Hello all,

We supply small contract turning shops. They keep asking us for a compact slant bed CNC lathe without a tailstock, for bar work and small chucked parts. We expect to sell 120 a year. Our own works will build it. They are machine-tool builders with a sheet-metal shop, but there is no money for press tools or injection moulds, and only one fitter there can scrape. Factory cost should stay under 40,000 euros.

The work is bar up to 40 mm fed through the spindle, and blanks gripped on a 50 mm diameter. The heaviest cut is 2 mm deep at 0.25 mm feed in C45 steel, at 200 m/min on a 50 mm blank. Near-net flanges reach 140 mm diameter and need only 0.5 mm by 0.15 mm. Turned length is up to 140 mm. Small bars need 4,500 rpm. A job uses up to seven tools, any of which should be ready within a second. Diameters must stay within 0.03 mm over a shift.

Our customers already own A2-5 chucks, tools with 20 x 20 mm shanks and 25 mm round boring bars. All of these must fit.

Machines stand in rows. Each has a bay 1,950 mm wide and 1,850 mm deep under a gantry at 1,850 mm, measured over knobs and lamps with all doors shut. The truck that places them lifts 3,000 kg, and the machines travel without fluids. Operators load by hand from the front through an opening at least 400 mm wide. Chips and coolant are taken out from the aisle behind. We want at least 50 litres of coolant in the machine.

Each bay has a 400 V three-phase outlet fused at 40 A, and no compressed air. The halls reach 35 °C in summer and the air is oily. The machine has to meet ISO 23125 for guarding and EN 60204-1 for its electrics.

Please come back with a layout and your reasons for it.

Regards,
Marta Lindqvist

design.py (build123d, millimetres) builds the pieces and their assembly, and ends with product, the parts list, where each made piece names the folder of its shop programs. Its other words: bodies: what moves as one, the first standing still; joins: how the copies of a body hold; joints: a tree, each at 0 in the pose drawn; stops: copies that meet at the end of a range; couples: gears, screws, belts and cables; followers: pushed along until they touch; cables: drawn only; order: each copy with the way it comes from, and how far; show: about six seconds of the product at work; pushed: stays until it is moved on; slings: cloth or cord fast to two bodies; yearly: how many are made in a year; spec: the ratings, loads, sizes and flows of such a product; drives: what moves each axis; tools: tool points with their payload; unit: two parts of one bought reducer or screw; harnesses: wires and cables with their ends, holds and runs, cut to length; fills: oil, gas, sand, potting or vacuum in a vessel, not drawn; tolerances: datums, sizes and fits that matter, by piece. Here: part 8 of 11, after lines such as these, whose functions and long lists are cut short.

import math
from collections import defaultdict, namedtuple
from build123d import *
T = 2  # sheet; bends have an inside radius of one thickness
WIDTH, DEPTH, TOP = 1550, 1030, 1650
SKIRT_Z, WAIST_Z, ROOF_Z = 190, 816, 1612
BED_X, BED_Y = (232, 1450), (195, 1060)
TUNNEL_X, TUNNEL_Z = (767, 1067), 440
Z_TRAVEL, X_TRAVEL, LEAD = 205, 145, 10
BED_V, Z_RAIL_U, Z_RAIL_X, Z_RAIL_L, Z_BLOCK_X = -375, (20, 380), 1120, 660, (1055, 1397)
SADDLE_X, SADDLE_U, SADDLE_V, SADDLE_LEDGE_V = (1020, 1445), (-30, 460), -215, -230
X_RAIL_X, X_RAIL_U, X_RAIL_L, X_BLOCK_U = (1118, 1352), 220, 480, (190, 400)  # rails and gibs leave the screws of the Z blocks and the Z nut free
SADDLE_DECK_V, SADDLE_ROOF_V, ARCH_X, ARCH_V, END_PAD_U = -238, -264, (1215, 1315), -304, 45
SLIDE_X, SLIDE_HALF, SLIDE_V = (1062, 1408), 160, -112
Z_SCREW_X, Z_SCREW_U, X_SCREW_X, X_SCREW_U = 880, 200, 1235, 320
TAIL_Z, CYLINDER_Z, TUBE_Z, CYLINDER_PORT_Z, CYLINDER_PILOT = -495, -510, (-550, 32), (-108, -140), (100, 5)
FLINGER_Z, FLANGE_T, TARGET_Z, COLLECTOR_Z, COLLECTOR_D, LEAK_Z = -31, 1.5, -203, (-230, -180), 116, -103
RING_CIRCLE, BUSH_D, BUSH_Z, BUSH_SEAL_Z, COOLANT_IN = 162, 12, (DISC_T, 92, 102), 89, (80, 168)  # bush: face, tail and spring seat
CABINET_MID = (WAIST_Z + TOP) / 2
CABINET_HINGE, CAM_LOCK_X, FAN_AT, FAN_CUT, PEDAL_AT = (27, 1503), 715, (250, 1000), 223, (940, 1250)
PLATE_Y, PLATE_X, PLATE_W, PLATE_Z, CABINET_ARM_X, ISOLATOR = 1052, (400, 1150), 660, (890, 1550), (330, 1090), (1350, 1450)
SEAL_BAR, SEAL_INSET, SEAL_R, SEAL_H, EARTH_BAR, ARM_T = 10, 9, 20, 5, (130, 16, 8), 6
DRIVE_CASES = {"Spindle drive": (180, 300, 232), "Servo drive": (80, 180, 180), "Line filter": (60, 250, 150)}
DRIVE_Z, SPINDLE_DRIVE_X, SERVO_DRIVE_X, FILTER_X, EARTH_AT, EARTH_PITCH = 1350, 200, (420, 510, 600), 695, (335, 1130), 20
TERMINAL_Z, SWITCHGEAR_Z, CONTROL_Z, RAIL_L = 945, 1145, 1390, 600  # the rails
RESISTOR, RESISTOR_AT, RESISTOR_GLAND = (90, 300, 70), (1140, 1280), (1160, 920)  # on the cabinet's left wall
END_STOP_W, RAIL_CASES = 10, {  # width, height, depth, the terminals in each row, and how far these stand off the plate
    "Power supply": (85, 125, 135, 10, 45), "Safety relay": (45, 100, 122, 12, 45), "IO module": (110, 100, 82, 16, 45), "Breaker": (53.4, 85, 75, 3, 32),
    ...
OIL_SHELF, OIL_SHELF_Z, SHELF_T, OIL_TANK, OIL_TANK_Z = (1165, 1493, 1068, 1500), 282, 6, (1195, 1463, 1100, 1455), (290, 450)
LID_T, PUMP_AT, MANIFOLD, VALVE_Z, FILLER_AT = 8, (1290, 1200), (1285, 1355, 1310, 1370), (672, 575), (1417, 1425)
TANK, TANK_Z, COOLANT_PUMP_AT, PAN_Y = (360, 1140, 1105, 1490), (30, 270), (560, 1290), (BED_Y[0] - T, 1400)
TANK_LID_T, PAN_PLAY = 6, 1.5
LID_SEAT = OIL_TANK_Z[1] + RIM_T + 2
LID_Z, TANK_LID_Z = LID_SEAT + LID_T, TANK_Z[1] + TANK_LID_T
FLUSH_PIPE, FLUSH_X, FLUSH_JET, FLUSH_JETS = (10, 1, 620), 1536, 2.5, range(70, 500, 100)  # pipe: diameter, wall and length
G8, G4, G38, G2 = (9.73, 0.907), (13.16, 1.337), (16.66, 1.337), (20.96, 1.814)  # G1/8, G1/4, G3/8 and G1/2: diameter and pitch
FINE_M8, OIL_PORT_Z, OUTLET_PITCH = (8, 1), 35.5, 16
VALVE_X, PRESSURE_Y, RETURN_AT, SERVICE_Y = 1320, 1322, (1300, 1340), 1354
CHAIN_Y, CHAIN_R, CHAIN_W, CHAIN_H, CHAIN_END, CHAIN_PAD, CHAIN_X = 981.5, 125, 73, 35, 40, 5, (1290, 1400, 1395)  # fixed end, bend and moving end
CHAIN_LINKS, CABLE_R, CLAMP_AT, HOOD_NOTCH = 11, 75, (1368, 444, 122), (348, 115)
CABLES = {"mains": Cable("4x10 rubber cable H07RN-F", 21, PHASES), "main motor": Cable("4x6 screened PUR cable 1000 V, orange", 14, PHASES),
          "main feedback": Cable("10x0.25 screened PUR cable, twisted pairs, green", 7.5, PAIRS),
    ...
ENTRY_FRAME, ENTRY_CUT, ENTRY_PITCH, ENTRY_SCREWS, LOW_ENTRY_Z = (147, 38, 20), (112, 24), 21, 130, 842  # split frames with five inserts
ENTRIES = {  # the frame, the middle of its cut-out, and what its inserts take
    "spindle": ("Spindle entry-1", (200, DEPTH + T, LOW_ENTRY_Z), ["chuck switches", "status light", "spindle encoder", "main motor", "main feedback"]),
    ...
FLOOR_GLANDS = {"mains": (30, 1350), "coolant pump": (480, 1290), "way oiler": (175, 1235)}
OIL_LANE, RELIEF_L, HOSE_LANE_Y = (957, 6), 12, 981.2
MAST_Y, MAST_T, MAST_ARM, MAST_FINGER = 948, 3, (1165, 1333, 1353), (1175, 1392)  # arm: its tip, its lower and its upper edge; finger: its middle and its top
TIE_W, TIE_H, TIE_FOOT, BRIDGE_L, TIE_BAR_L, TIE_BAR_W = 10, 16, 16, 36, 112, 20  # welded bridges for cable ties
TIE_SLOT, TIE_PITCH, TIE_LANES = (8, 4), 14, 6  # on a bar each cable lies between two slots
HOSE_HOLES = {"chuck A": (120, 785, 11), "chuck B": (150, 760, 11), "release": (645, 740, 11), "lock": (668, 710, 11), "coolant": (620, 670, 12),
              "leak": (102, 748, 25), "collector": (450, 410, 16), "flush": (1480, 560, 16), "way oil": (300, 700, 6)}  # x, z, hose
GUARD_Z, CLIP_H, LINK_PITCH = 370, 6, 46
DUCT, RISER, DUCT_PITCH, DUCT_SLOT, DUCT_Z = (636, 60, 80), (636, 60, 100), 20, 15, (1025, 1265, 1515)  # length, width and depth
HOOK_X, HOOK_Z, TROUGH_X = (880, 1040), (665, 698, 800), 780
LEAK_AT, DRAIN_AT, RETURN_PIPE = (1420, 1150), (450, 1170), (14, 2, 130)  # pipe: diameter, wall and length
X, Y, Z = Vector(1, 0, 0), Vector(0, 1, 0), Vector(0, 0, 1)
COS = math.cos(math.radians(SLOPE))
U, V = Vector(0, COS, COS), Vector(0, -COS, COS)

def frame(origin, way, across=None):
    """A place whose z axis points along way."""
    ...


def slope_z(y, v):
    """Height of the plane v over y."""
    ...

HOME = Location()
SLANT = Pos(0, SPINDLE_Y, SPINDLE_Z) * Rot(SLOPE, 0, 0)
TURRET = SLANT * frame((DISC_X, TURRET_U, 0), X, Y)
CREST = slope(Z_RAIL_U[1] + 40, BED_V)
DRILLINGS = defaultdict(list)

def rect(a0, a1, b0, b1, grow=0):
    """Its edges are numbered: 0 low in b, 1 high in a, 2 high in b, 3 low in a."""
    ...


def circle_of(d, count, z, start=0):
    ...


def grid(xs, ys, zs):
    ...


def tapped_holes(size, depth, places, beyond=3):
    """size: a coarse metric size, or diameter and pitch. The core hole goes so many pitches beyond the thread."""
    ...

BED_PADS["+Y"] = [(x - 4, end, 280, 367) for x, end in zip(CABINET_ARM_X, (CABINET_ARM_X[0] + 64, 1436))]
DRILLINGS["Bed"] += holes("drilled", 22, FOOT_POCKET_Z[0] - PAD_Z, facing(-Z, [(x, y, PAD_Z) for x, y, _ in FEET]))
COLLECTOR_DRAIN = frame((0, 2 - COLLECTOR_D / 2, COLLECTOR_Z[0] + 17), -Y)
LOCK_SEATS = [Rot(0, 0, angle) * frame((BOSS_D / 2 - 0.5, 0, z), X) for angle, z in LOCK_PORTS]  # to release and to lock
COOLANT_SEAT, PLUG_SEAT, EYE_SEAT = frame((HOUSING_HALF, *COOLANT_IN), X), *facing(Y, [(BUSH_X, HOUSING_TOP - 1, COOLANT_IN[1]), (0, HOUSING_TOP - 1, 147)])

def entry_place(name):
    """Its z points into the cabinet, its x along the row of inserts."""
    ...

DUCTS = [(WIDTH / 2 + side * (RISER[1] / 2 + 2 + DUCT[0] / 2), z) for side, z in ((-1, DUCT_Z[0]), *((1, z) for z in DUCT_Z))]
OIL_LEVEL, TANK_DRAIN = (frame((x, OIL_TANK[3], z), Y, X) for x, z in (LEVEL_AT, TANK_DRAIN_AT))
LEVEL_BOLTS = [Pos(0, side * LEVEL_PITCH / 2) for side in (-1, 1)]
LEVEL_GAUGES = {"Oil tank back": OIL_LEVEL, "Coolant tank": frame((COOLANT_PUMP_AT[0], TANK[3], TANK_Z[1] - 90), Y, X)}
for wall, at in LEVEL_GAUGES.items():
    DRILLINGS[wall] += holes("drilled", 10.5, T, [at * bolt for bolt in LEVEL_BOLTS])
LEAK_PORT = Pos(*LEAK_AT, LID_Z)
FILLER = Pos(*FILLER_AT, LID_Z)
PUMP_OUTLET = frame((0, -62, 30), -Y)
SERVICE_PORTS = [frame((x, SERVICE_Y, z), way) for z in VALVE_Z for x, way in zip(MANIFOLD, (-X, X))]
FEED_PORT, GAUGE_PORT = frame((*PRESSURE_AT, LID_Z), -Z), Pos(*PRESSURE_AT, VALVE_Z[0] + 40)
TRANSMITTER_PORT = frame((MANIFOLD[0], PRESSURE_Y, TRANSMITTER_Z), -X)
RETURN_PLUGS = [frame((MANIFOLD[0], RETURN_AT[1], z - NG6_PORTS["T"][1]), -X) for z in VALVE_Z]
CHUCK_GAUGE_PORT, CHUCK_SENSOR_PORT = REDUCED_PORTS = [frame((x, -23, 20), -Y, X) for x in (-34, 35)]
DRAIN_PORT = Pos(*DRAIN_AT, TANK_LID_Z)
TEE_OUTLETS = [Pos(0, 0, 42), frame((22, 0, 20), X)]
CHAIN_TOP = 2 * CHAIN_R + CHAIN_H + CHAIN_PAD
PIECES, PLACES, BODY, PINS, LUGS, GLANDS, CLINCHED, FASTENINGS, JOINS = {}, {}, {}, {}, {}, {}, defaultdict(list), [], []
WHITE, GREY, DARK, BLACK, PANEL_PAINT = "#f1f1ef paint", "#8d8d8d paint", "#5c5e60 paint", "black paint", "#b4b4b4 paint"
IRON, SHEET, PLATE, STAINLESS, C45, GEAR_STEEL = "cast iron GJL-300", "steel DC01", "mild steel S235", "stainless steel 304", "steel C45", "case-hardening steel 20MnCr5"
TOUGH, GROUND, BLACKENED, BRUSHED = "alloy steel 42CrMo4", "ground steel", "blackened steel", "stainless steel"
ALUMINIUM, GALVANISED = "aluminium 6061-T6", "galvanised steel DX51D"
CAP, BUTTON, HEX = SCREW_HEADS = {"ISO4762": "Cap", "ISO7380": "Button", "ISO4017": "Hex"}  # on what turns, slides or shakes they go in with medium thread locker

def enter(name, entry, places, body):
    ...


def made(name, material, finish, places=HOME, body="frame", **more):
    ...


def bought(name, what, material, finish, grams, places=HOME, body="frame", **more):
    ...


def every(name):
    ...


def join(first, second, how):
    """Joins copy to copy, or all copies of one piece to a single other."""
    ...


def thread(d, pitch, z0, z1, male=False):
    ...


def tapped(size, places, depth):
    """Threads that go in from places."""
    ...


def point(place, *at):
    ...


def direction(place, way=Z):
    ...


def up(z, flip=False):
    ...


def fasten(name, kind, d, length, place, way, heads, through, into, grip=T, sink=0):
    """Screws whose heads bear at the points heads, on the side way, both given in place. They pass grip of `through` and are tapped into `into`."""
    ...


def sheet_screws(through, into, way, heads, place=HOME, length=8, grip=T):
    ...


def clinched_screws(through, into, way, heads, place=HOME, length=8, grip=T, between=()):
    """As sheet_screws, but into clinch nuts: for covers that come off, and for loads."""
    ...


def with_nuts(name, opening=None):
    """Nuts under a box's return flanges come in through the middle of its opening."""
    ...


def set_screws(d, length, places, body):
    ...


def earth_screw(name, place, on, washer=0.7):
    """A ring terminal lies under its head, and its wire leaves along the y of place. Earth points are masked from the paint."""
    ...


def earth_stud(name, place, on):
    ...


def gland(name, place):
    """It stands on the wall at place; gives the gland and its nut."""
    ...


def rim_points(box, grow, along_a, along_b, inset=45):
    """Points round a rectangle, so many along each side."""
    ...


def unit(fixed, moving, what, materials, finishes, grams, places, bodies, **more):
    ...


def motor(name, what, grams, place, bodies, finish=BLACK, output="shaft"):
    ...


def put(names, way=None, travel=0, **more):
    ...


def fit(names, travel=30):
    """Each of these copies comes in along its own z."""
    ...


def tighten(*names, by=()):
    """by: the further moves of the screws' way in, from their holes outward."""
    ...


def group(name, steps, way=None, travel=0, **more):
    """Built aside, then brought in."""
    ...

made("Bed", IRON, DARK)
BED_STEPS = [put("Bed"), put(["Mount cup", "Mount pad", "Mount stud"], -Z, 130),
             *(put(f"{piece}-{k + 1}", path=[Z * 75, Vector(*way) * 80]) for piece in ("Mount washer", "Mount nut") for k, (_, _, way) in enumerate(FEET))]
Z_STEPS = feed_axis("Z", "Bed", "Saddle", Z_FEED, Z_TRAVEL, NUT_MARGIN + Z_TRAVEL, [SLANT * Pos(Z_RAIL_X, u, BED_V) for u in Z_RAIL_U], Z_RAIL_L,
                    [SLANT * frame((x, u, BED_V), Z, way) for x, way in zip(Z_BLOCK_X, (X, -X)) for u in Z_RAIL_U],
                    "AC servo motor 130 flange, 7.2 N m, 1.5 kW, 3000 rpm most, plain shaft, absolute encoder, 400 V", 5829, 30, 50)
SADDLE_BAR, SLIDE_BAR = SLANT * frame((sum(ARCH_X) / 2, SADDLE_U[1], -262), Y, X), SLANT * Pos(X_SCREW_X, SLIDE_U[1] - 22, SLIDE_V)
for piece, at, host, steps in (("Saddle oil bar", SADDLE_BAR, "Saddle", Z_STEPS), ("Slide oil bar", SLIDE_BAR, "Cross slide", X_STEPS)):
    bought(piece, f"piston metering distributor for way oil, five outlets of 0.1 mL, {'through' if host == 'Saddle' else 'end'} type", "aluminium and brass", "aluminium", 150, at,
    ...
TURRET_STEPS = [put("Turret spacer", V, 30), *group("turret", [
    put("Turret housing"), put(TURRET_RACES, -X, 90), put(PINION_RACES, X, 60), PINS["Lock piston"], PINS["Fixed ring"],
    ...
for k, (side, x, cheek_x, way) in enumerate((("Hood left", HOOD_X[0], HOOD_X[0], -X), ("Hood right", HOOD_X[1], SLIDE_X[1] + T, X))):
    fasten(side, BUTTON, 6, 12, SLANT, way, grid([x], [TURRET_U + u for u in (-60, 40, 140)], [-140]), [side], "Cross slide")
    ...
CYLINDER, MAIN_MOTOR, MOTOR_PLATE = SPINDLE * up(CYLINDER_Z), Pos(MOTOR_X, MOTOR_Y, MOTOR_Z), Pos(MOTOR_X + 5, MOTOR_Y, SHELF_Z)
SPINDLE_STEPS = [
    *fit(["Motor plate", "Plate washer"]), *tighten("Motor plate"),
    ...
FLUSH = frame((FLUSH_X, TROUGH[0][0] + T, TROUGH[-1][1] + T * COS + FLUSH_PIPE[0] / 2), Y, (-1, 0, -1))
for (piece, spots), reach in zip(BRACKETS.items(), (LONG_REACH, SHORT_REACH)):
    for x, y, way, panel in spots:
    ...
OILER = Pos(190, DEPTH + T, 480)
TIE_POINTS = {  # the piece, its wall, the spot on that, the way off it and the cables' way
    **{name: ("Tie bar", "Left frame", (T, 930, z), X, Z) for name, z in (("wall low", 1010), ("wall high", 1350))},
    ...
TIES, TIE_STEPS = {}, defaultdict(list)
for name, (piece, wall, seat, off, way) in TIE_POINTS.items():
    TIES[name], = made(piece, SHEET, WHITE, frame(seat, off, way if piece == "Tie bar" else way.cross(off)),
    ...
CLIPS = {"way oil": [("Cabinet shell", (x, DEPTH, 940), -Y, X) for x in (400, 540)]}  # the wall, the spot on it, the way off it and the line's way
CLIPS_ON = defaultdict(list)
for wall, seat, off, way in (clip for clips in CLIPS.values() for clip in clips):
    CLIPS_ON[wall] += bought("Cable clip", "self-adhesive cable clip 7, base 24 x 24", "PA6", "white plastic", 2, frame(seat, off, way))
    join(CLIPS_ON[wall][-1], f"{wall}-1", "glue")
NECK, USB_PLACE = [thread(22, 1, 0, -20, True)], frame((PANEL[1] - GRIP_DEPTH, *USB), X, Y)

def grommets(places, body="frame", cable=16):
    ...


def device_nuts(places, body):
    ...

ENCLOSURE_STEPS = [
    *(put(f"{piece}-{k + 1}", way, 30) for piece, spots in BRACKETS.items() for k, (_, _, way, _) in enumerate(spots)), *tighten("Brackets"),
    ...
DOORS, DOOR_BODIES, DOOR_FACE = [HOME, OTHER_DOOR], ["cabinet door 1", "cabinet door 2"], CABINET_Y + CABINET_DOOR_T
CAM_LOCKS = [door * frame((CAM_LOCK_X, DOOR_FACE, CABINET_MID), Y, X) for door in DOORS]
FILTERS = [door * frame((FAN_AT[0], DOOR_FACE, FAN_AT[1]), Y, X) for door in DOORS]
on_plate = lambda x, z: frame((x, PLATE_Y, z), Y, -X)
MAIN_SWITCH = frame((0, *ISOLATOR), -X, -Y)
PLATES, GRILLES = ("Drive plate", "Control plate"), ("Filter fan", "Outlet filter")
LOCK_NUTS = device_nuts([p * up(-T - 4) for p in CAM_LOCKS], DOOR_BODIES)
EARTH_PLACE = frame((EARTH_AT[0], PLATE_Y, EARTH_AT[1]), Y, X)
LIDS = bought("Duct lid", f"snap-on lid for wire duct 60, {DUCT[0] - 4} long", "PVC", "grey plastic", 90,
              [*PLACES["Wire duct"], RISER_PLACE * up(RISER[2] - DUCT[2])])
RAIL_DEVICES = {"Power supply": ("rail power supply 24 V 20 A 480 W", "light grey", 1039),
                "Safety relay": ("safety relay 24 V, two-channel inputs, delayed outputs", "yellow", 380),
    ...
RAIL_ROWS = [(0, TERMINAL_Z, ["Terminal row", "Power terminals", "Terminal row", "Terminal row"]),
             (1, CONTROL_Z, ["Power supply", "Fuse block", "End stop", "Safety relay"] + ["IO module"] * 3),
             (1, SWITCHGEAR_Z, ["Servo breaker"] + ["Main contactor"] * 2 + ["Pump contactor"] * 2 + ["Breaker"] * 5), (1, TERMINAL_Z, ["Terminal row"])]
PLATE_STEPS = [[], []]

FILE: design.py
for side, z, row in RAIL_ROWS:
    at, x = on_plate(PLATE_X[side], z), PLATE_X[side] - RAIL_L / 2 + 25 if len(row) > 1 else ENTRIES["floor"][1][0] - 75
    rail, = bought("DIN rail", f"DIN rail 35 x 7.5, {RAIL_L} long", "steel", "zinc steel", 210, at)
    fasten(rail, BUTTON, 5, 6, at, Z, grid((15 - RAIL_L / 2, 0, RAIL_L / 2 - 15), [0], [1]), [rail], PLATES[side], 1)
    PLATE_STEPS[side] += [put(rail, Y, 20), *tighten(rail)]
    for piece in ("End stop", *row, "End stop"):
        what, colour, grams = RAIL_DEVICES[piece]
        width = RAIL_CASES.get(piece, [END_STOP_W])[0]
        copy, = bought(piece, what, "PA6-GF30 V0", f"{colour} plastic", grams, on_plate(x + width / 2, z))
        if piece == "End stop":
            join(copy, rail, "clamp")
        PLATE_STEPS[side] += [put(copy, X, PLATE_X[side] + 340 - x)]
        x += width
bought("Comb busbar", "insulated push-in comb busbar 3-pole, 12 pins, 10 mm2 63 A", "copper and PVC", "light grey plastic", 110,
       PLACES["Breaker"][1] * Pos(-RAIL_CASES["Breaker"][0] / 2, 0, 0))
join("Comb busbar", "Breaker-1", "press")
PLATE_STEPS[1] += [put("Comb busbar", path=[Z * 15, Y * 150])]
for piece in ("Cabinet top", "Cabinet floor", "Hinge pin half"):
    join(piece, "Cabinet shell", "weld")  # MIG
for piece in ("Cabinet top", "Cabinet floor"):
    join("Cabinet post", piece, "weld")
for k in range(4):
    join(f"Hinge socket half-{k + 1}", f"Cabinet door-{k // 2 + 1}", "weld")
for k, (x, grille, at) in enumerate(zip(CABINET_ARM_X, GRILLES, FILTERS), 1):
    fasten("Cabinet arms", CAP, 12, 35, HOME, Y, grid([x + 36], [BED_Y[1] + ARM_T], (310, 355)), [f"Cabinet arm-{k}"], "Bed", ARM_T)
    fasten("Cabinet floor", BUTTON, 6, 8, HOME, Z, grid([x + 36], (1200, 1410), [WAIST_Z + T]), ["Cabinet floor"], f"Cabinet arm-{k}")
    fasten(grille, BUTTON, 4, 10, at, Z, grid((-FAN_CUT / 2 - 8, FAN_CUT / 2 + 8), (-100, 100), [6]), [grille], f"Cabinet door-{k}", 6)
for (piece, (_, height, _)), lugs in zip(DRIVE_CASES.items(), ((-70, 70), [0], [0])):
    for copy, at in zip(every(piece), PLACES[piece]):
        clinched_screws(copy, "Drive plate", Z, grid(lugs, (-height / 2 - 7, height / 2 + 7), [3]), at, grip=3)
        PLATE_STEPS[0] += [put(copy, Y, 250), *tighten(f"{copy} to Drive plate")]
for piece, x in zip(PLATES, PLATE_X):
    clinched_screws(piece, "Cabinet shell", Y, grid((x - 280, x + 280), [DEPTH + 2 * T], (PLATE_Z[0] - 14, PLATE_Z[1] + 14)))
for duct, at in zip(every("Wire duct"), PLACES["Wire duct"]):
    side = at.position.X > WIDTH / 2
    sheet_screws(duct, PLATES[side], Z, grid((-210, 210), [0], [2]), at)
    PLATE_STEPS[side] += [put(duct, Y, 250), *tighten(f"{duct} to {PLATES[side]}")]
PLATE_STEPS[0] += [put("Earth bar", Y, 60), *tighten("Earth bar to Drive plate")]
for k, lug in enumerate(("PE mains", "PE cabinet", "PE drives", "PE controls", "PE bed"), -2):
    PLATE_STEPS[0] += earth_screw(lug, EARTH_PLACE * Pos(k * EARTH_PITCH, 0, EARTH_BAR[2]) * Rot(0, 0, 180 * (lug == "PE bed")), "Earth bar", 0)
PLATE_STEPS[0] += [put("Screen rail", Y, 130), *tighten("Screen rail to Drive plate")]
PLATE_STEPS[1] += earth_stud("control plate", frame((855, PLATE_Y, 1100), Y, X), "Control plate-1")
BED_STEPS += earth_screw("bed", frame((TROUGH_X - 25, 1001, CREST[1]), Z, Y), "Bed")
sheet_screws("Cabinet shell", "Roof", Y, grid((300, 650, 1000), [DEPTH + T], [ROOF_Z - 17]))
fasten("Isolator", BUTTON, 4, 10, MAIN_SWITCH, Z, grid((-24, 24), (-24, 24), [0]), ["Cabinet shell"], "Isolator")
CABINET_BUILD = [*with_nuts("Cabinet shell"), put("Cabinet top", Z, 60), put("Cabinet floor", -Z, 60), put("Cabinet post", Y, 20), put("Hinge pin half", Y, 20),
                 *TIE_STEPS["Cabinet shell"], *TIE_STEPS["Cabinet floor"], *earth_stud("cabinet", frame((50, 1120, WAIST_Z + T), Z, -X), "Cabinet floor-1"),
                 *earth_stud("floor", frame((WIDTH - 100, 1400, WAIST_Z + T), Z, X), "Cabinet floor-1"), *fit(CLIPS_ON["Cabinet shell"]),
                 *(step for piece, steps in zip(PLATES, PLATE_STEPS) for step in (*group(piece.lower(), with_nuts(piece) + steps, Y, 480), *tighten(f"{piece} to Cabinet shell"))),
                 put("Isolator", path=[X * 120, Y * 250]), *tighten("Isolator"), put("Isolator handle", -X, 50),
                 put("Braking resistor", -X, 30), *tighten("Braking resistor-1 to Cabinet shell")]
for name, at in (*((name, frame((*xy, WAIST_Z), -Z)) for name, xy in FLOOR_GLANDS.items()), ("resistor", frame((0, *RESISTOR_GLAND), -X))):
    (copy, nut), inside = gland(name, at), point(at, 0, 0, -70)
    CABINET_BUILD += [put(copy, direction(at), 20), put(nut, path=[inside - at.position, Vector(PLATE_X[0], 1400, 1200) - inside, Y * 200])]
PEDAL_SOCKET = frame((*PEDAL_AT, WAIST_Z), -Z)
bought("Pedal socket", "panel socket 22 mm, 4 poles, 24 V, IP67", "PA6", "black plastic", 25, PEDAL_SOCKET, threads=NECK)
CABINET_BUILD += [put("Pedal socket", -Z, 50), put(device_nuts(PEDAL_SOCKET * up(-T - 4), "frame"), path=[Z * 100, Y * 350]),
                  put("Riser duct", path=[Y * 250, X * 120, Y * 250]), *tighten("Riser duct to Cabinet shell", by=[Y * 250, X * 120, Y * 250])]
CABINET_STEPS = [
    put("Cabinet arm", Y, 60), *tighten("Cabinet arms"), *group("cabinet", CABINET_BUILD, path=[Y * 40, Z * 40, Y * 480]),
    *tighten("Cabinet floor", by=[Z * 50, Y * 350]), *tighten("Cabinet shell-1 to Left frame", by=[Y * 400, X * 60, Y * 150]),
    *tighten("Cabinet shell-1 to Right wall", by=[Y * 400, X * -60, Y * 150]), *tighten("Cabinet shell to Roof")]
# The machine's cables are drawn through the open cut-outs with their plugs on; each frame is then shut round them from inside the cabinet.
for name, (copy, _, cables) in ENTRIES.items():
    at, floor = entry_place(name), name == "floor"
    way = [Z * 60, Y * 200] if floor else [Y * 120, Z * 60 if at.position.Z < CABINET_MID else (X + Z) * -60, Y * 400]
    bought(copy.rpartition("-")[0], f"split cable entry frame 147 x 38, IP65, five inserts with strain relief, for {sum(map(bool, cables))} cables", "PA6 and TPE",
           "black plastic", 95, at)
    fasten(copy, CAP, 5, 25, at, Z, grid((-ENTRY_SCREWS / 2, ENTRY_SCREWS / 2), [0], ENTRY_FRAME[2:]), [copy], "Cabinet floor" if floor else "Cabinet shell", ENTRY_FRAME[2])
    CABINET_STEPS += [put(copy, path=way), *tighten(copy, by=way)]
CABINET_STEPS += [put("Duct lid-1", path=[Y * 10, Z * -30, Y * 400]), put(LIDS[1:-1], Y, 400), put(LIDS[-1], path=[Y * 150, X * 120, Y * 250])]
for k, (door, grille, opening, lock) in enumerate(zip(DOORS, GRILLES, FILTERS, CAM_LOCKS), 1):
    CABINET_STEPS += [*group(f"cabinet door {k}", [
        put(f"Cabinet door-{k}"), put(f"Seal frame-{k}", -Y, 30), put(every("Hinge socket half")[2 * k - 2:2 * k], -direction(door, X), 20),
        *earth_stud(f"door {k}", frame(point(door, 100, DOOR_FACE - T, CABINET_MID), -Y, -X), f"Cabinet door-{k}"),
        *TIE_STEPS["Cabinet door"] * (k == 1), put(f"Door seal-{k}", -Y, 30),
        put(f"Cam lock-{k}", Y, 30), put(LOCK_NUTS[k - 1], -Y, 30)], path=[Z * 27, Y * 60]),
        put(f"Lock cam-{k}", path=[Y * -40, opening.position - lock.position, Y * 100]), put(grille, Y, 110), *tighten(grille)]

# ---- Oil unit, way oiler, coolant tank and chip pan
OIL_PUMP, COOLANT_PUMP = Pos(*PUMP_AT, LID_Z), Pos(*COOLANT_PUMP_AT, TANK_LID_Z)
VALVES = [frame((VALVE_X, MANIFOLD[3], z), Y, X) for z in VALVE_Z]
for piece in ("Shelf back", "Oil shelf", "Oil tank floor", "Oil tank rim", "Oil tank lid", "Tank lid"):
    made(piece, PLATE, DARK)
made("Shelf gusset", PLATE, DARK, [Pos(x, 0, 0) for x in (OIL_SHELF[0], OIL_SHELF[1] - 5)])
for piece in ("Oil tank wall", "Oil tank back", "Oil tank baffle"):
    made(piece, SHEET, DARK)
made("Oil tank gasket", "rubber NBR", "black rubber")
bought("Level gauge", "oil level gauge 76 mm centres, M10", "aluminium and clear PA6", "black plastic", 113, [*LEVEL_GAUGES.values()],
       threads=[{**bolt, "male": True} for bolt in tapped((10, 1.5), LEVEL_BOLTS, 21)])
enter("Level gauge nut", {"bought": "ISO4035 M10"}, [at * bolt * up(-T, True) for at in LEVEL_GAUGES.values() for bolt in LEVEL_BOLTS], "frame")
bought("Drain socket", "weld-on half socket G3/8, 22 x 14", PLATE, DARK, 18, TANK_DRAIN, threads=[thread(*G38, 0, 14)])
bought("Drain plug", "screw plug DIN 908 G3/8 with sealing ring", "steel", "zinc steel", 26, TANK_DRAIN * up(14), threads=[thread(*G38, 0, -12, True)])
bought("Pressure transmitter", "pressure transmitter G1/4, 0 to 100 bar, 4-20 mA, M12, 24 V", "stainless steel", "steel", 64, [TRANSMITTER_PORT, VALVES[0] * CHUCK_SENSOR_PORT],
       threads=[thread(*G4, 0, -12, True)])
made("Manifold", C45, BLACKENED)
made("Return pipe", PLATE, DARK, frame((*RETURN_AT, LID_SEAT), -Z))
POWER_PACK = "hydraulic motor pump 0.75 kW 400 V, variable vane, 12 L/min, compensator 40 bar, with strainer, check and relief valves and a drain oil cooler of 10 W/K"
motor("Oil pump", POWER_PACK, (11500, 790), OIL_PUMP, ("frame", "oil pump"), GREY, "rotor")
motor("Coolant pump", "coolant motor pump 30 L/min at 1.5 bar, 200 deep, 370 W, 400 V", (5650, 750), COOLANT_PUMP, ("frame", "coolant pump"), GREY, "rotor")
bought("Filler cap", "filler breather M30 x 1.5 with dipstick", "PA6", "black plastic", 45, FILLER, threads=[thread(30, 1.5, 0, -12, True)])
bought("Reducing valve", "pressure reducing sandwich valve NG6 with hand knob, 5 to 40 bar", "steel", BLACKENED, 1400, VALVES[0], threads=tapped(G4, REDUCED_PORTS, 13))
bought("Throttle valve", "throttle sandwich valve NG6 with hand knob, in P", "steel", BLACKENED, 1200, VALVES[1])
bought("Solenoid valve", "solenoid valve NG6, 4/2 detent, short coils 24 V dc 12 W, 20 L/min", "cast iron", BLACK, 1972, [v * up(40) for v in VALVES])
bought("Way oiler", "way oil pump on a 2.5 L tank, 170 wide, 24 V 25 W, 15 bar", "PC", "light grey plastic", 2500, OILER)
made("Coolant tank", SHEET, GREY)
made("Tank baffle", SHEET, GREY)
made("Tank skid", PLATE, GREY, [Pos(x, 0, 0) for x in (TANK[0] + 80, TANK[1] - 80)])
made("Chip pan", SHEET, GREY, HOME, "chip pan")
for first, second in (("Oil shelf", "Shelf back"), ("Shelf gusset", "Shelf back"), ("Shelf gusset", "Oil shelf"), ("Oil tank wall", "Oil tank floor"), ("Oil tank wall", "Oil tank rim"),
                      ("Oil tank back", "Oil tank floor"), ("Oil tank back", "Oil tank rim"), ("Oil tank back", "Oil tank wall"), ("Drain socket", "Oil tank back"),
                      ("Oil tank baffle", "Oil tank floor"), ("Return pipe", "Oil tank lid"), ("Tank skid", "Coolant tank"), ("Tank baffle", "Coolant tank")):
    join(first, second, "weld")  # MIG; the tanks' seams all round, and tried for leaks before coating
fasten("Oil shelf", CAP, 12, 35, HOME, Y, grid((1200, 1310, 1420), [OIL_SHELF[2]], [325]), ["Shelf back"], "Bed", 8)
fasten("Oil tank", CAP, 6, 16, HOME, Z, grid((OIL_TANK[0] - 14, OIL_TANK[1] + 14), (1150, 1410), [OIL_TANK_Z[0]]), ["Oil tank floor"], "Oil shelf", 8)
fasten("Oil tank lid", BUTTON, 6, 16, HOME, Z, [(x, y, LID_Z) for x, y in rim_points(OIL_TANK, 5, 2, 3, 25)], ["Oil tank lid", "Oil tank gasket"], "Oil tank rim", LID_T + 2)
fasten("Oil pump", CAP, 8, 20, OIL_PUMP, Z, circle_of(174, 4, 10, 45), ["Oil pump"], "Oil tank lid", 10)
fasten("Manifold", CAP, 8, 20, HOME, -Z, [(x, y, LID_SEAT) for x, y in rect(*MANIFOLD, -13)], ["Oil tank lid"], "Manifold", LID_T)
fasten("Coolant pump", CAP, 6, 16, COOLANT_PUMP, Z, circle_of(140, 4, 10, 45), ["Coolant pump"], "Tank lid", 10)
clinched_screws("Tank lid", "Coolant tank", Z, grid((TANK[0] + 30, TUNNEL_X[0] - 50), (TANK[2] + 15, TANK[3] - 15), [TANK_LID_Z]), length=12, grip=TANK_LID_T)
for k, (plate, at) in enumerate(zip(("Reducing valve", "Throttle valve"), VALVES), 1):  # NG6
    fasten("Valves", CAP, 5, 80, at, Z, [(x, side * y, 70) for x, y in ((-20.25, 15.5), (20.25, 16.25)) for side in (-1, 1)], [f"Solenoid valve-{k}", plate], "Manifold", 70, 16)
CHUCK_PORTS = [CYLINDER * frame((0, 75, z), Y) for z in CYLINDER_PORT_Z]
TURRET_PORTS, LEAK_OUTLET = [TURRET * seat for seat in LOCK_SEATS], CYLINDER * frame((0, -75, LEAK_Z), -Y)
TEE = frame((COOLANT_PUMP * PUMP_OUTLET).position, -Y, X)
COOLANT_PORTS, DRAIN_PORTS, FLUSH_PORT = [TURRET * COOLANT_SEAT, TEE * TEE_OUTLETS[0]], [CYLINDER * COLLECTOR_DRAIN, DRAIN_PORT], TEE * TEE_OUTLETS[1]
PIECES["Coolant pump"]["threads"] = tapped(G38, [PUMP_OUTLET], 12)
bought("Coolant tee", "run tee G3/8, one male and two female", "brass", "brass", 150, TEE, threads=[thread(*G38, 0, -9, True), *tapped(G38, TEE_OUTLETS, 11)])
bought("Tube fitting", "push-in fitting for PU tube 12, G3/8 male", "brass", "nickel", 55, COOLANT_PORTS, ["cross slide", "frame"], threads=[thread(*G38, 0, -9, True)])
bought("Large hose end", "hose tail DN10 with its clip, G3/8 male", "steel", "zinc steel", 55, [*DRAIN_PORTS, FLUSH_PORT], threads=[thread(*G38, 0, -9, True)])
bought("Drain hose end", "hose tail DN19 with its clip, G1/2 male", "steel", "zinc steel", 85, [LEAK_OUTLET, LEAK_PORT], threads=[thread(*G2, 0, -9, True)])
HOSE_ENDS = bought("Hose end", "hose end DN6 with swivel nut, on a stud adapter G1/4", "steel", "zinc steel", 35, [*SERVICE_PORTS, FEED_PORT, *CHUCK_PORTS],
                   threads=[thread(*G4, 0, -9, True)])
bought("Small hose end", "hose end DN6 with swivel nut, on a stud adapter G1/8", "steel", "zinc steel", 30, TURRET_PORTS, "cross slide", threads=[thread(*G8, 0, -9, True)])
DRILLING_PLUGS = set_screws(6, 6, RETURN_PLUGS, "frame")  # set in thread sealant
bought("Pressure gauge", "damped pressure gauge 63 x 28, 0 to 60 bar, G1/4 below", "brass and steel", "steel", 200, [GAUGE_PORT * Rot(0, 0, -90), VALVES[0] * CHUCK_GAUGE_PORT],
       threads=[thread(*G4, 0, -11, True)])
TURRET_STEPS += fit(["Small hose end", "Tube fitting-1"])
SPINDLE_STEPS += fit([*HOSE_ENDS[5:], "Drain hose end-1", "Large hose end-1"])
FLUID_STEPS = [
    put("Way oiler", Y, 40), *tighten("Way oiler-1 to Rear panel"), *group("oil shelf", [put("Shelf back"), put("Oil shelf", Y, 20), put("Shelf gusset", -Z, 130)], Y, 40),
    *tighten("Oil shelf"),
    *group("oil tank", [put("Oil tank floor"), put("Oil tank wall", Z, 20), put("Oil tank back", Z, 180), put("Oil tank baffle", Z, 180), put("Oil tank rim", Z, 20),
                        *fit(["Drain socket", "Drain plug", "Level gauge-1", *every("Level gauge nut")[:2]])], Y, 440),
    *tighten("Oil tank"), put("Oil tank gasket", Z, 20),
    *group("power pack", [put("Oil tank lid"), *fit(["Return pipe"]), *group("manifold", [put("Manifold"), *fit(HOSE_ENDS[:5])], Z, 40), *tighten("Manifold"),
                          put(["Oil pump", "Oil pump rotor"], Z, 420), *tighten("Oil pump"), put("Filler cap", Z, 30),
                          put(["Reducing valve", "Throttle valve"], Y, 30), put("Solenoid valve", Y, 30), *tighten("Valves"), put(DRILLING_PLUGS, -X, 20),
                          *fit(["Drain hose end-2", "Pressure gauge", "Pressure transmitter"])], Z, 170), *tighten("Oil tank lid"),
    *group("coolant tank", [*with_nuts("Coolant tank", (sum(TANK[:2]) / 2, sum(TANK[2:]) / 2, TANK_Z[1])),
                            put("Tank baffle", Z, 250, turn={"at": [TUNNEL_X[0] - 14, sum(TANK[2:]) / 2, 0], "axis": Z, "angle": 45}),
                            put("Tank skid", -Z, 20), *fit(["Level gauge-2", *every("Level gauge nut")[2:]]), put("Tank lid", Z, 20), *tighten("Tank lid to Coolant tank"),
                            put(["Coolant pump", "Coolant pump rotor"], Z, 220), *tighten("Coolant pump"),
                            *fit(["Coolant tee", "Tube fitting-2", "Large hose end-2", "Large hose end-3"])], Y, 450), put("Chip pan", Y, 1320)]


# ---- Drag chain and grommets
CHAIN = Pos(0, CHAIN_Y, CREST[1])
unit("Drag chain", "Chain end", f"drag chain 25 x 57 inside, R {CHAIN_R}, {CHAIN_LINKS} links that open, travel {Z_TRAVEL}, strain relief in both ends",
     ("PA6 glass filled",) * 2, ("black plastic",) * 2, (480, 50), CHAIN, ("frame", "saddle"))
made("Chain carrier", PLATE, "zinc steel", HOME, "saddle")
fasten("Drag chain", BUTTON, 6, 16, CHAIN, Z, grid([CHAIN_X[0] - CHAIN_END / 2], (-22, 22), [5]), ["Drag chain"], "Bed", 5)
fasten("Chain carrier", CAP, 6, 16, SLANT, Y, grid([CHAIN_X[2] - CHAIN_END / 2], [SADDLE_U[1] + 3], (SADDLE_LEDGE_V - 62, SADDLE_LEDGE_V - 32)), ["Chain carrier"], "Saddle", 3)
made("Cable mast", PLATE, "zinc steel", HOME, "saddle")
fasten("Chain end", CAP, 5, 16, CHAIN, Z, grid([CHAIN_X[2] - CHAIN_END / 2], (-18, 22), [CHAIN_TOP + 3 + MAST_T]), ["Cable mast", "Chain carrier"], "Chain end", 3 + MAST_T)
bought("Trough clamp", "clip-in strain relief block 69 x 28 x 12, slit", "TPU", "black rubber", 15, CHAIN)
made("Cable trough", GALVANISED, "zinc steel", CHAIN)
join("Trough clamp", "Cable trough", "clamp")
fasten("Cable trough", BUTTON, 6, 12, CHAIN, Z, grid((TROUGH_X + 40, CHAIN_X[0] - 80), [0], [T]), ["Cable trough"], "Bed")
for x, hook in zip(HOOK_X, made("Hose hook", GALVANISED, "zinc steel", [Pos(x, 0, 0) for x in HOOK_X])):
    fasten("Hose hooks", BUTTON, 5, 8, HOME, Y, grid((x - 10, x + 10), [DEPTH + 2 * T], [HOOK_Z[0] + 12]), [hook], "Rear panel")
CLAMP = SLANT * Pos(*CLAMP_AT[:2], SLIDE_V)
bought("Cable clamp", "cushioned clamp for three cables on a hexagon stand-off 13 x 224, stud M8", "steel", "zinc steel", 290, CLAMP, "cross slide",
       threads=[thread(8, 1.25, 0, -12, True)])
DRILLINGS["Cross slide"] += tapped_holes(8, 15, [SLANT.inverse() * CLAMP])
TURRET_STEPS += fit(["Cable clamp"])
BED_STEPS += [put("Cable trough", Z, 40), *tighten("Cable trough")]

Z_STEPS += [put("Chain carrier", U, 40), *tighten("Chain carrier"), put(["Drag chain", "Chain end"], X, 260), put("Cable mast", Z, 40),
            *tighten("Drag chain", "Chain end"), put("Trough clamp", Z, 40)]
ENCLOSURE_STEPS += [*(put(grommets(frame((x, DEPTH, z), Y), cable=d), Y, 20) for x, z, d in HOSE_HOLES.values()), put("Hose hook", Y, 40), *tighten("Hose hooks")]


# =====================================================================================================================
# Hoses and oil lines
# =====================================================================================================================
def line(d, *corners, finish="black rubber"):
    """A hose through corners, which are rounded. A body's name among them says what carries those that follow, a number how widely they are rounded."""
    body, radius, spots, radii = "frame", CABLE_R, [], []
    for corner in corners:
        if isinstance(corner, str):
            body = corner
        elif isinstance(corner, int):
            radius = corner
        elif not spots or (Vector(corner) - spots[-1][1]).length > 1:
            spots.append((body, Vector(corner)))
            radii.append(radius)
    legs = [b - a for (_, a), (_, b) in zip(spots, spots[1:])]
    ways = [leg.normalized() for leg in legs]
    bent = [False, *(a.dot(b) < 0.999 for a, b in zip(ways, ways[1:])), False]
    room = [leg.length * (0.49 if bent[k] and bent[k + 1] else 0.95) for k, leg in enumerate(legs)]
    through = [[*spots[0], ways[0]]]
    for k, (body, at) in enumerate(spots[1:-1]):
        r = min(radii[k + 1], room[k], room[k + 1])
        through += [[body, at - ways[k] * r, ways[k]], [body, at + ways[k + 1] * r, ways[k + 1]]] if bent[k + 1] else [[body, at, ways[k]]]
    return {"d": d, "finish": finish, "through": [*through, [*spots[-1], ways[-1]]]}

def spot(copy, *at):
    name, _, number = copy.rpartition("-")
    return point(PLACES[name][int(number) - 1], *at)


def through_chain(x, y, rise, up_x):
    """Along the bed's crest from x, round the chain in the lane y, rise, and up into the hood at up_x."""
    low, bend = CREST[1] + CHAIN_H / 2 + rise, CHAIN_X[1] + CHAIN_R - rise
    high = low + 2 * (CHAIN_R - rise)
    return [(x, y, low), CHAIN_R - rise, (bend, y, low), (bend, y, high), CABLE_R, "saddle", (CHAIN_X[2] - CHAIN_END, y, high), (up_x, y, high)]


def over_loop(x, y, end_x, v):
    """The free loop under the hood that takes up the X travel: up from the chain at x, y, over at the chain's radius, and down the slope in the plane v."""
    side = 2 * CHAIN_R * math.tan(math.pi / 8)
    top = slope_z(y - side * (1 + COS), v)
    return [(x, y, top - side * COS), "cross slide", ((3 * x + end_x) / 4, y - side * COS, top), ((x + 2 * end_x) / 3, y - side * (1 + COS), top)]


def at_port(port, reach):
    return [point(port, 0, 0, 25), point(port, 0, 0, reach)]


def hose(name, port, reach, *corners):
    x, z, d = HOSE_HOLES[name]
    start = at_port(port, reach)
    return line(d, *start, (start[1].X, 1290, z), (start[1].X, DEPTH + 16, z), (x + 150, DEPTH + 16, z), (x, DEPTH + 50, z), (x, DEPTH + 5, z), (x, Vector(corners[0]).Y, z), *corners)


def through_rear(name):
    x, z, _ = HOSE_HOLES[name]
    return [(x, DEPTH + reach, z) for reach in (-70, 0, 45)]


def in_clips(name):
    """Through a cable's clips, and square from each to the next."""
    corners, last = [], None
    for _, seat, off, way in CLIPS[name]:
        at = Vector(seat) + off * CLIP_H
        if corners and way != last:
            corners += [corners[-1] + last * (at - corners[-1]).dot(last), at - way * (at - corners[-1]).dot(way)]
        corners, last = [*corners, at - way * 10, at + way * 10], way
    return corners


def on_slope(*at):
    return point(SLANT, *at)


def metered_line(bar, body, outlet, fitting, corners):
    """From an outlet of a metering bar to a block or nut. Corners are given on the slope; an x of 0 is the outlet's."""
    start = point(bar, OUTLET_PITCH * outlet, 32, 8)
    return line(4, body, start, *(on_slope(x or start.X, u, v) for x, u, v in corners), spot(f"Oil fitting-{fitting}", 0, 0, 14), **OIL)


def saddle_oil(outlet, fitting, *corners):
    return metered_line(SADDLE_BAR, "saddle", outlet, fitting, [(0, SADDLE_U[1] + 8, ARCH_LANE), *corners])


def slide_oil(outlet, fitting, *corners):
    return metered_line(SLIDE_BAR, "cross slide", outlet, fitting, corners)


WATER, OIL = ({"finish": f"{colour} plastic"} for colour in ("#2a5db0", "#e6d9a8"))
HOSES = [
    line(11, *at_port(FEED_PORT, 125), (PUMP_AT[0] + 14, PUMP_AT[1] + 53, LID_Z - 125)),
    *(hose(name, port, 75, (HOSE_HOLES[name][0], 900, z), (60, 520, z), *at_port(end, z - end.position.Z)[::-1])
      for name, port, end, z in zip(("chuck A", "chuck B"), SERVICE_PORTS, CHUCK_PORTS, (1085, 1110))),
    *(hose(name, port, 78, (HOSE_HOLES[name][0], 987, 850), *through_chain(HOSE_HOLES[name][0], 987, rise, 1315 - rise), *over_loop(1315 - rise, 987, end.position.X, v),
           *at_port(end, 100)[::-1]) for name, port, end, rise, v in zip(("release", "lock"), SERVICE_PORTS[2:], TURRET_PORTS, (6, -6), (105, 132))),
    line(HOSE_HOLES["coolant"][2], *at_port(COOLANT_PORTS[1], 70), (620, 1110, TANK_LID_Z + 90), (620, 1110, 670), (620, DEPTH, 670), (620, 975, 670),
         *through_chain(620, 1001, 0, 1315), *over_loop(1315, 1001, COOLANT_PORTS[0].position.X, COOLANT_IN[0]), *at_port(COOLANT_PORTS[0], 110)[::-1], **WATER),
    line(HOSE_HOLES["flush"][2], *at_port(FLUSH_PORT, 150), (735, 1150, 520), (850, DEPTH + 16, 560), (1330, DEPTH + 16, 560), (1420, DEPTH + 75, 560), *through_rear("flush")[::-1],
         *(point(FLUSH, 0, 0, FLUSH_PIPE[2] + reach) for reach in (90, 0)), **WATER),
    line(HOSE_HOLES["leak"][2], *at_port(LEAK_OUTLET, 75), (48, 860, 755), *through_rear("leak"), (220, DEPTH + 45, 745), (300, DEPTH + 16, 740), (420, DEPTH + 16, 730),
         (540, DEPTH + 16, 644), (1300, DEPTH + 16, 622), *at_port(LEAK_PORT, 140)[::-1]),
    line(16, *at_port(DRAIN_PORTS[0], 90), (-83, 460, 755), (60, 460, 740), (60, 460, 560), (60, 985, 425), (DRAIN_AT[0], 985, HOSE_HOLES["collector"][1]),
         *through_rear("collector")[1:], (*DRAIN_AT, HOSE_HOLES["collector"][1]), point(DRAIN_PORT, 0, 0, 25), **WATER)]
Z_PORT_V, X_PORT_V, ARCH_LANE = BED_V + OIL_PORT_Z, SADDLE_V + OIL_PORT_Z, ARCH_V - 16
OIL_LINES = [
    line(6, spot("Way oiler-1", 20, 40, 220), (300, DEPTH + 42, 700), (300, 1000, 700), (300, DEPTH - CLIP_H, 940), *in_clips("way oil"), (620, DEPTH - CLIP_H, 940),
         (660, DEPTH - CLIP_H, 1005), (700, OIL_LANE[0], 1005),
         *through_chain(750, *OIL_LANE, 1322), (1322, OIL_LANE[0], 1075), (1150, OIL_LANE[0], 1075), point(SADDLE_BAR, -115, 0, 8), point(SADDLE_BAR, -68, 0, 8), **OIL),
    line(6, "saddle", point(SADDLE_BAR, 68, 0, 8), point(SADDLE_BAR, 85, 0, 8), point(SADDLE_BAR, 150, 0, 40), on_slope(1415, 540, -190), on_slope(1410, 580, -60),
         "cross slide", on_slope(1410, 470, 0), point(SLIDE_BAR, 175, 0, 8), point(SLIDE_BAR, 68, 0, 8), **OIL),
    saddle_oil(-2, 3, (0, 420, ARCH_LANE), (1190, Z_RAIL_U[1], Z_PORT_V)), saddle_oil(2, 5, (0, 415, ARCH_LANE), (0, Z_RAIL_U[1], Z_PORT_V)),
    saddle_oil(0, 2, (0, 60, ARCH_LANE), (1220, Z_RAIL_U[0], Z_PORT_V)), saddle_oil(1, 4, (0, 60, ARCH_LANE), (0, Z_RAIL_U[0], Z_PORT_V)),
    saddle_oil(-1, 1, (0, 330, ARCH_LANE), (1200, 310, -350), (Z_SCREW_X + 240, 310, -350), (Z_SCREW_X + 240, 277, -404)),
    slide_oil(-2, 7, (0, 482, SLIDE_V + 8), (1156, 482, SLIDE_V + 8), (1156, 482, X_PORT_V), (1156, 325, X_PORT_V), (X_RAIL_X[0], 290, X_PORT_V)),
    slide_oil(-1, 9, (0, 492, SLIDE_V + 8), (X_RAIL_X[0], 492, SLIDE_V + 8), (X_RAIL_X[0], 492, X_PORT_V)),
    slide_oil(0, 10, (0, 502, SLIDE_V + 8), (X_RAIL_X[1], 502, SLIDE_V + 8), (X_RAIL_X[1], 502, X_PORT_V)),
    slide_oil(1, 8, (0, 492, SLIDE_V + 8), (1316, 492, SLIDE_V + 8), (1316, 492, X_PORT_V), (1316, 325, X_PORT_V), (X_RAIL_X[1], 290, X_PORT_V)),
    slide_oil(2, 6, (0, 482, SLIDE_V + 8), (1311, 482, SLIDE_V + 8), (1311, 482, -205), (1311, 285, -205))]


# =====================================================================================================================
# Wiring
# =====================================================================================================================
# Q0 isolator; Q1 to Q5 breakers, Q6 servo breaker; K0 safety relay; K1, K2 main and K3, K4 pump contactors; Z1 line filter; G1 24 V supply; F fuse block;
# A1 to A3 IO modules; U1 spindle drive; U2 to U4 servo drives of X, turret and Z; X1 power terminals, X2 to X5 terminal rows; CNC control unit.
ENDS, PINOUT, HOLDS, HARNESSES = {}, {}, {}, []
STAND_OUT = {"ferrule": 5, "spring": 2, "ring": 11, "M8": 30, "M12": 40, "M17": 52, "M23": 64, "M40": 90, "RJ45": 22, "D-sub": 34, "pluggable": 10, "USB-A": 24}
MARKED = {"keyed": "marker sleeve with the socket's name"}


def place_of(copy):
    name, _, number = copy.rpartition("-")
    return PLACES[name][int(number) - 1]


def end(name, on, by, at, out, nets="", row=None, **more):
    """A plug or terminal, in the coordinates of the copy that it is on. nets: from pin 1 onward, with - for a free pin."""
    place = place_of(on)
    ENDS[name] = {"on": on, "by": by, "at": point(place, *at), "out": direction(place, out), **({"row": direction(place, row)} if row else {}), **more}
    PINOUT[name] = {net: str(pin) for pin, net in enumerate(nets.split(), 1) if net != "-"}
    return name


def terminals(copy, side, groups, tier=None):
    """Groups of terminals side by side, on top of a rail device (side 1) or under it. tier: the ways and height of a second row."""
    width, height, _, *first = RAIL_CASES[copy.rpartition("-")[0]]
    (ways, entry), number = tier or first, 0
    for name, nets in groups.items():
        pins = {net: number + k for k, net in enumerate(nets.split(), 1) if net != "-"}
        seats = {str(pin): spot(copy, width / 2 - width * (pin - 0.5) / ways, side * height / 2, entry) for pin in pins.values()}
        ENDS[name] = {"on": copy, "by": "ferrule", "at": sum(seats.values(), Vector()) / len(seats), "out": Z * side, "row": X, "pins": seats}
        PINOUT[name], number = {net: str(pin) for net, pin in pins.items()}, number + len(nets.split())


def terminal_row(copy, groups):
    """The cabinet's wires come from above; the machine's cables come from below, to the group's name with "field"."""
    terminals(copy, 1, groups)
    terminals(copy, -1, {f"{name} field": nets for name, nets in groups.items()})


def phases(number, earth=False):
    return " ".join([f"{number}L{k}" for k in (1, 2, 3)] + ["PE"] * earth)


def shared(first, second):
    return [(net, pin, PINOUT[second][net]) for net, pin in PINOUT[first].items() if net in PINOUT[second]]


def wires(size, amps, *pairs):
    """A wire for each net that the two ends of a pair have in common, in the colours of EN 60204-1."""
    live = "black" if "600 V" in size else "dark blue"
    return [[net, f"{a}.{p}", f"{b}.{q}", size + " " + {"PE": "green-yellow", "0V": "blue-white"}.get(net, live), 0 if net == "PE" else amps]
            for a, b in pairs for net, p, q in shared(a, b)]


def cable(name, first, second, amps):
    kind, d, colours = CABLES[name]
    cores = [[net, p, q, colour, 0 if net == "PE" else min(amps, 0.8) if net.startswith(("BRAKE", "HOT")) else amps] for (net, p, q), colour in zip(shared(first, second), colours)]
    return {"kind": kind, "d": d, "from": first, "to": second, **({"cores": cores} if cores else {"amps": amps})}


def hold(name, at, way, **kind):
    HOLDS[name] = {**kind, "at": Vector(at), "along": way}
    return name


def tie(name, d, lane=0):
    """A tie round a cable of diameter d; on a bar, so many lanes off its middle."""
    _, _, seat, off, way = TIE_POINTS[name]
    return hold(f"tie {name}", Vector(seat) + off * (TIE_H + d / 2) + way.cross(off) * lane * TIE_PITCH, way, tie=TIES[name])


def entry(cable_name):
    copy, k = next((copy, row.index(cable_name)) for copy, _, row in ENTRIES.values() if cable_name in row)
    return hold(f"entry {cable_name}", spot(copy, (k - 2) * ENTRY_PITCH, 0, ENTRY_FRAME[2] / 2), -direction(place_of(copy)), by=copy)


def free(*stations, slack=0, back=False, **more):
    """A run through ends, holds and points. Each free length is that of a smooth curve from hold to hold, with the slack on top.
    back."""
    def heading(station, sign):
        if station in HOLDS:
            return HOLDS[station]["at"], HOLDS[station]["along"] * (-1 if back and sign > 0 else 1)
        plug = ENDS[station]
        reach, out = STAND_OUT.get(plug["by"].split()[0], 0), plug.get("exit", plug["out"])
        return plug["at"] + (plug["out"] + out) * reach / 2, out * sign

    marks = [heading(s, -1 if k else 1) if isinstance(s, str) else (Vector(s), None) for k, s in enumerate(stations)]
    marks = [(at, way or ((marks[k + 1][0] - at).normalized() + (at - marks[k - 1][0]).normalized()).normalized()) for k, (at, way) in enumerate(marks)]
    via, length, points = [stations[0]], 0, []
    for station, (a, leaves), (b, arrives) in zip(stations[1:], marks, marks[1:]):
        first, second = (way * (b - a).length / (1.5 * max(0.7, 1 + way.dot((b - a).normalized()))) for way in (leaves, arrives))
        curve = Edge.make_bezier(a, a + first, b - second, b)
        length, points = length + curve.length, [*points, curve @ 0.5, b]
        if isinstance(station, str):
            via, length, points = [*via, math.ceil(length + 0.5 + slack), *points[:-1], station], 0, []
    return {"via": via, **more}


def laid(*stations, duct=None, **more):
    """A run that lies in a duct, or is dressed by hand, along its points."""
    via = [item for s in stations for item in ([s, 0] if isinstance(s, str) else [Vector(s)])]
    return {"via": via[:-1], **({"in": duct} if duct else {"dressed": True}), **more}


def harness(name, after, runs, **content):
    """One that is laid on the open machine waits, coiled, for the cabinet: its ends and holds there are fitted with its entry frame."""
    used = {item: dict({**ENDS, **HOLDS}[item]) for run in runs for item in run["via"] if isinstance(item, str)}
    for frame_copy in {node["by"] for key, node in used.items() if key.startswith("entry")} - {after}:
        for node in (node for key, node in used.items() if node["at"].Y > DEPTH or key == "tie bed earth"):
            node["after"] = frame_copy
    HARNESSES.append({"name": name.capitalize(), "after": after, "ends": {n: used[n] for n in used if n in ENDS}, "holds": {n: used[n] for n in used if n in HOLDS},
                      "runs": runs, **content})


def single(name, after, amps, *runs, kind=None):
    """A harness that is one cable."""
    harness(name, after, list(runs), cables=[cable(kind or name, runs[0]["via"][0], runs[-1]["via"][-1], amps)])


def loom(name, after, way_of, wire_list, **more):
    """Single wires on a tree. way_of gives each end's points and holds up to a common root; where ways meet, there is a breakout."""
    def steps(pin):
        way = [pin.rpartition(".")[0], *way_of(pin.rpartition(".")[0])]
        return list(zip(way, way[1:]))

    def at(node):
        return {**ENDS, **HOLDS}[node]["at"] if isinstance(node, str) else Vector(node)

    near, names, runs = defaultdict(list), {}, []
    for _, first, second, *_ in wire_list:
        both = steps(first) + steps(second)
        for a, b in (step for step in both if both.count(step) == 1 and step[1] not in near[step[0]]):
            near[a].append(b)
            near[b].append(a)
    for node, others in near.items():
        if isinstance(node, str):
            names[node] = node
        elif len(others) > 2:
            ways = [(at(other) - at(node)).normalized() for other in others]
            names[node] = hold(f"b{len(names)}", node, min(ways, key=lambda w: (round(min(w.dot(o) for o in ways), 2), -abs(w.X))))
    for start in names:
        for step in near[start]:
            way = [start, step]
            while way[-1] not in names:
                way.append(next(other for other in near[way[-1]] if other != way[-2]))
            if list(names).index(start) < list(names).index(way[-1]):
                corners = [b for a, b, c in zip(way, way[1:], way[2:]) if (at(b) - at(a)).normalized().dot((at(c) - at(b)).normalized()) < 0.9999]
                ducts = [f"Wire duct-{k}" for k, (x, z) in enumerate(DUCTS, 1) if all(at(n).Z == z and abs(at(n).X - x) < DUCT[0] / 2 and at(n).Y > DEPTH for n in way)]
                runs.append(laid(names[start], *corners, names[way[-1]], duct=len(way) > 4 and ducts and ducts[0], **more))
    harness(name, after, runs, wires=wire_list)


# ---- Terminals in the cabinet
SERVOS = {"x": ("U2", "Servo drive-1"), "turret": ("U3", "Servo drive-2"), "z": ("U4", "Servo drive-3")}
ENDAT_15, ENDAT_M12 = "- GND - +5V DATA {} {} CLK - GND_SENSE - 5V_SENSE /DATA - /CLK", "GND_SENSE 5V_SENSE DATA /DATA GND /CLK CLK +5V"  # EnDat 2.2 on D-sub 15 and M12
TWISTED = "+5V GND 5V_SENSE GND_SENSE DATA /DATA CLK /CLK A /A B /B N /N PTC1 PTC2".split()
for name, side, nets in (("Q0 line", -1, phases("", True)), ("Q0 load", 1, phases(1, True))):
    end(name, "Isolator-1", "ferrule", (0, 36 * side, -30), Y * side, nets, X, pitch=16)
for tag, copy, line_side, load_side in (("Q1", "Breaker-1", 1, 2), ("K1", "Main contactor-2", 2, 3), ("K2", "Main contactor-1", 3, 4), ("Q6", "Servo breaker-1", 5, 6),
                                        ("Q2", "Breaker-2", 1, 7), ("Q3", "Breaker-3", 1, 9), ("Q4", "Breaker-4", 1, 11)):
    terminals(copy, 1, {f"{tag} line": phases(line_side)})
    terminals(copy, -1, {f"{tag} load": phases(load_side)})
for tag, copy, nets in (("K1", "Main contactor-2", "K1+ K1- EDM1 EDM2"), ("K2", "Main contactor-1", "K2+ K2- EDM2 EDM3")):  # coil and mirror contact
    terminals(copy, 1, {f"{tag} coil": nets}, (4, 66))
for tag, copy, number in (("K3", "Pump contactor-1", 7), ("K4", "Pump contactor-2", 9)):
    terminals(copy, 1, {f"{tag} line": phases(number), f"{tag} coil": f"{tag}+ 0V"})
    terminals(copy, -1, {f"{tag} load": phases(number + 1)})
terminals("Breaker-5", 1, {"Q5 line": "G1+"})
terminals("Breaker-5", -1, {"Q5 load": "+24V"})
terminals("Power supply-1", -1, {"G1 line": "- - - " + phases(11, True)})
terminals("Power supply-1", 1, {"G1 out": "- - G1+ 0V", "G1 bond": "0V"})
terminals("Fuse block-1", 1, {"F in": "+24V 0V", "F1 panel": "24V_F1 0V PE", "F earth": "PE", **{f"F{k}": f"24V_F{k} 0V" for k in (2, 3, 4)}})
terminals("Fuse block-1", -1, {f"F{k}": f"24V_F{k} 0V" for k in range(5, 11)})
terminals("Safety relay-1", 1, {"K0 supply": "24V_F2 0V", "K0 stop": "STOP11 STOP12 STOP21 STOP22", "K0 door": "DOOR11 DOOR12 DOOR21 DOOR22 LOCK+ LOCK-"})
terminals("Safety relay-1", -1, {"K0 contactors": "K1+ K1- EDM1 K2+ K2- EDM3", "K0 drives": "STO1 STO2 STILL", "K0 signals": "UNLOCK RESET SAFE"})
terminals("IO module-1", 1, {"A1 supply": "24V_F3 0V", "A1 safety": "UNLOCK RESET", "A1 lamp": "LAMP 0V", "A1 status": "- - - - - RED 0V GREEN AMBER"})
terminals("IO module-1", -1, {"A1 safe": "- SAFE", "A1 chuck": "- - - - - - - - - - CHUCK_OPEN CHUCK_GRIPS 0V 24V_F3"})
terminals("IO module-2", 1, {"A2 supply": "24V_F4 0V", "A2 oil pump": "- K3+ 0V", "A2 coolant pump": "- K4+ 0V", "A2 oiler": "- OILER 0V"})
terminals("IO module-2", -1, {"A2 level": "OIL_LEVEL", "A2 pedal": "- - PEDAL 24V_F4", "A2 turret": "- - - - - - - TURRET_LOCKED TURRET_FREE 0V 24V_F4"})
terminals("IO module-3", 1, {"A3 supply": "24V_F5 0V", "A3 chuck": "- CHUCK_A CHUCK_B 0V", "A3 turret": "- - - - - - TURRET_A TURRET_B 0V"})
terminals("IO module-3", -1, {"A3 oil pressure": "- 24V_F5 P_OIL", "A3 chuck pressure": "- 24V_F5 P_CHUCK"})
terminals("Power terminals-1", 1, {"X1 spindle": phases(5, True), "X1 earth": "PE", "X1 filter": phases(5, True), "X1 servos": phases(5)})
terminal_row("Terminal row-1", {"X2 door": "24V_F10 0V PE", "X2 chuck switches": "24V_F3 0V CHUCK_OPEN CHUCK_GRIPS", "X2 status light": "RED 0V GREEN AMBER",
                                "X2 way oiler": "OILER 0V OIL_LEVEL"})
terminal_row("Terminal row-2", {"X3 motor fan": phases(8, True), "X3 feed": phases(6), **{f"X3 {tag}": phases(6, True) for tag, _ in SERVOS.values()}})
terminal_row("Terminal row-3", {"X4 coolant pump": phases(10, True), "X4 turret switches": "- - 24V_F4 0V TURRET_LOCKED TURRET_FREE",
                                **{f"X4 {tag}": "STO1 STO2" for tag in ("U1", "U2", "U3", "U4", "K0")}})
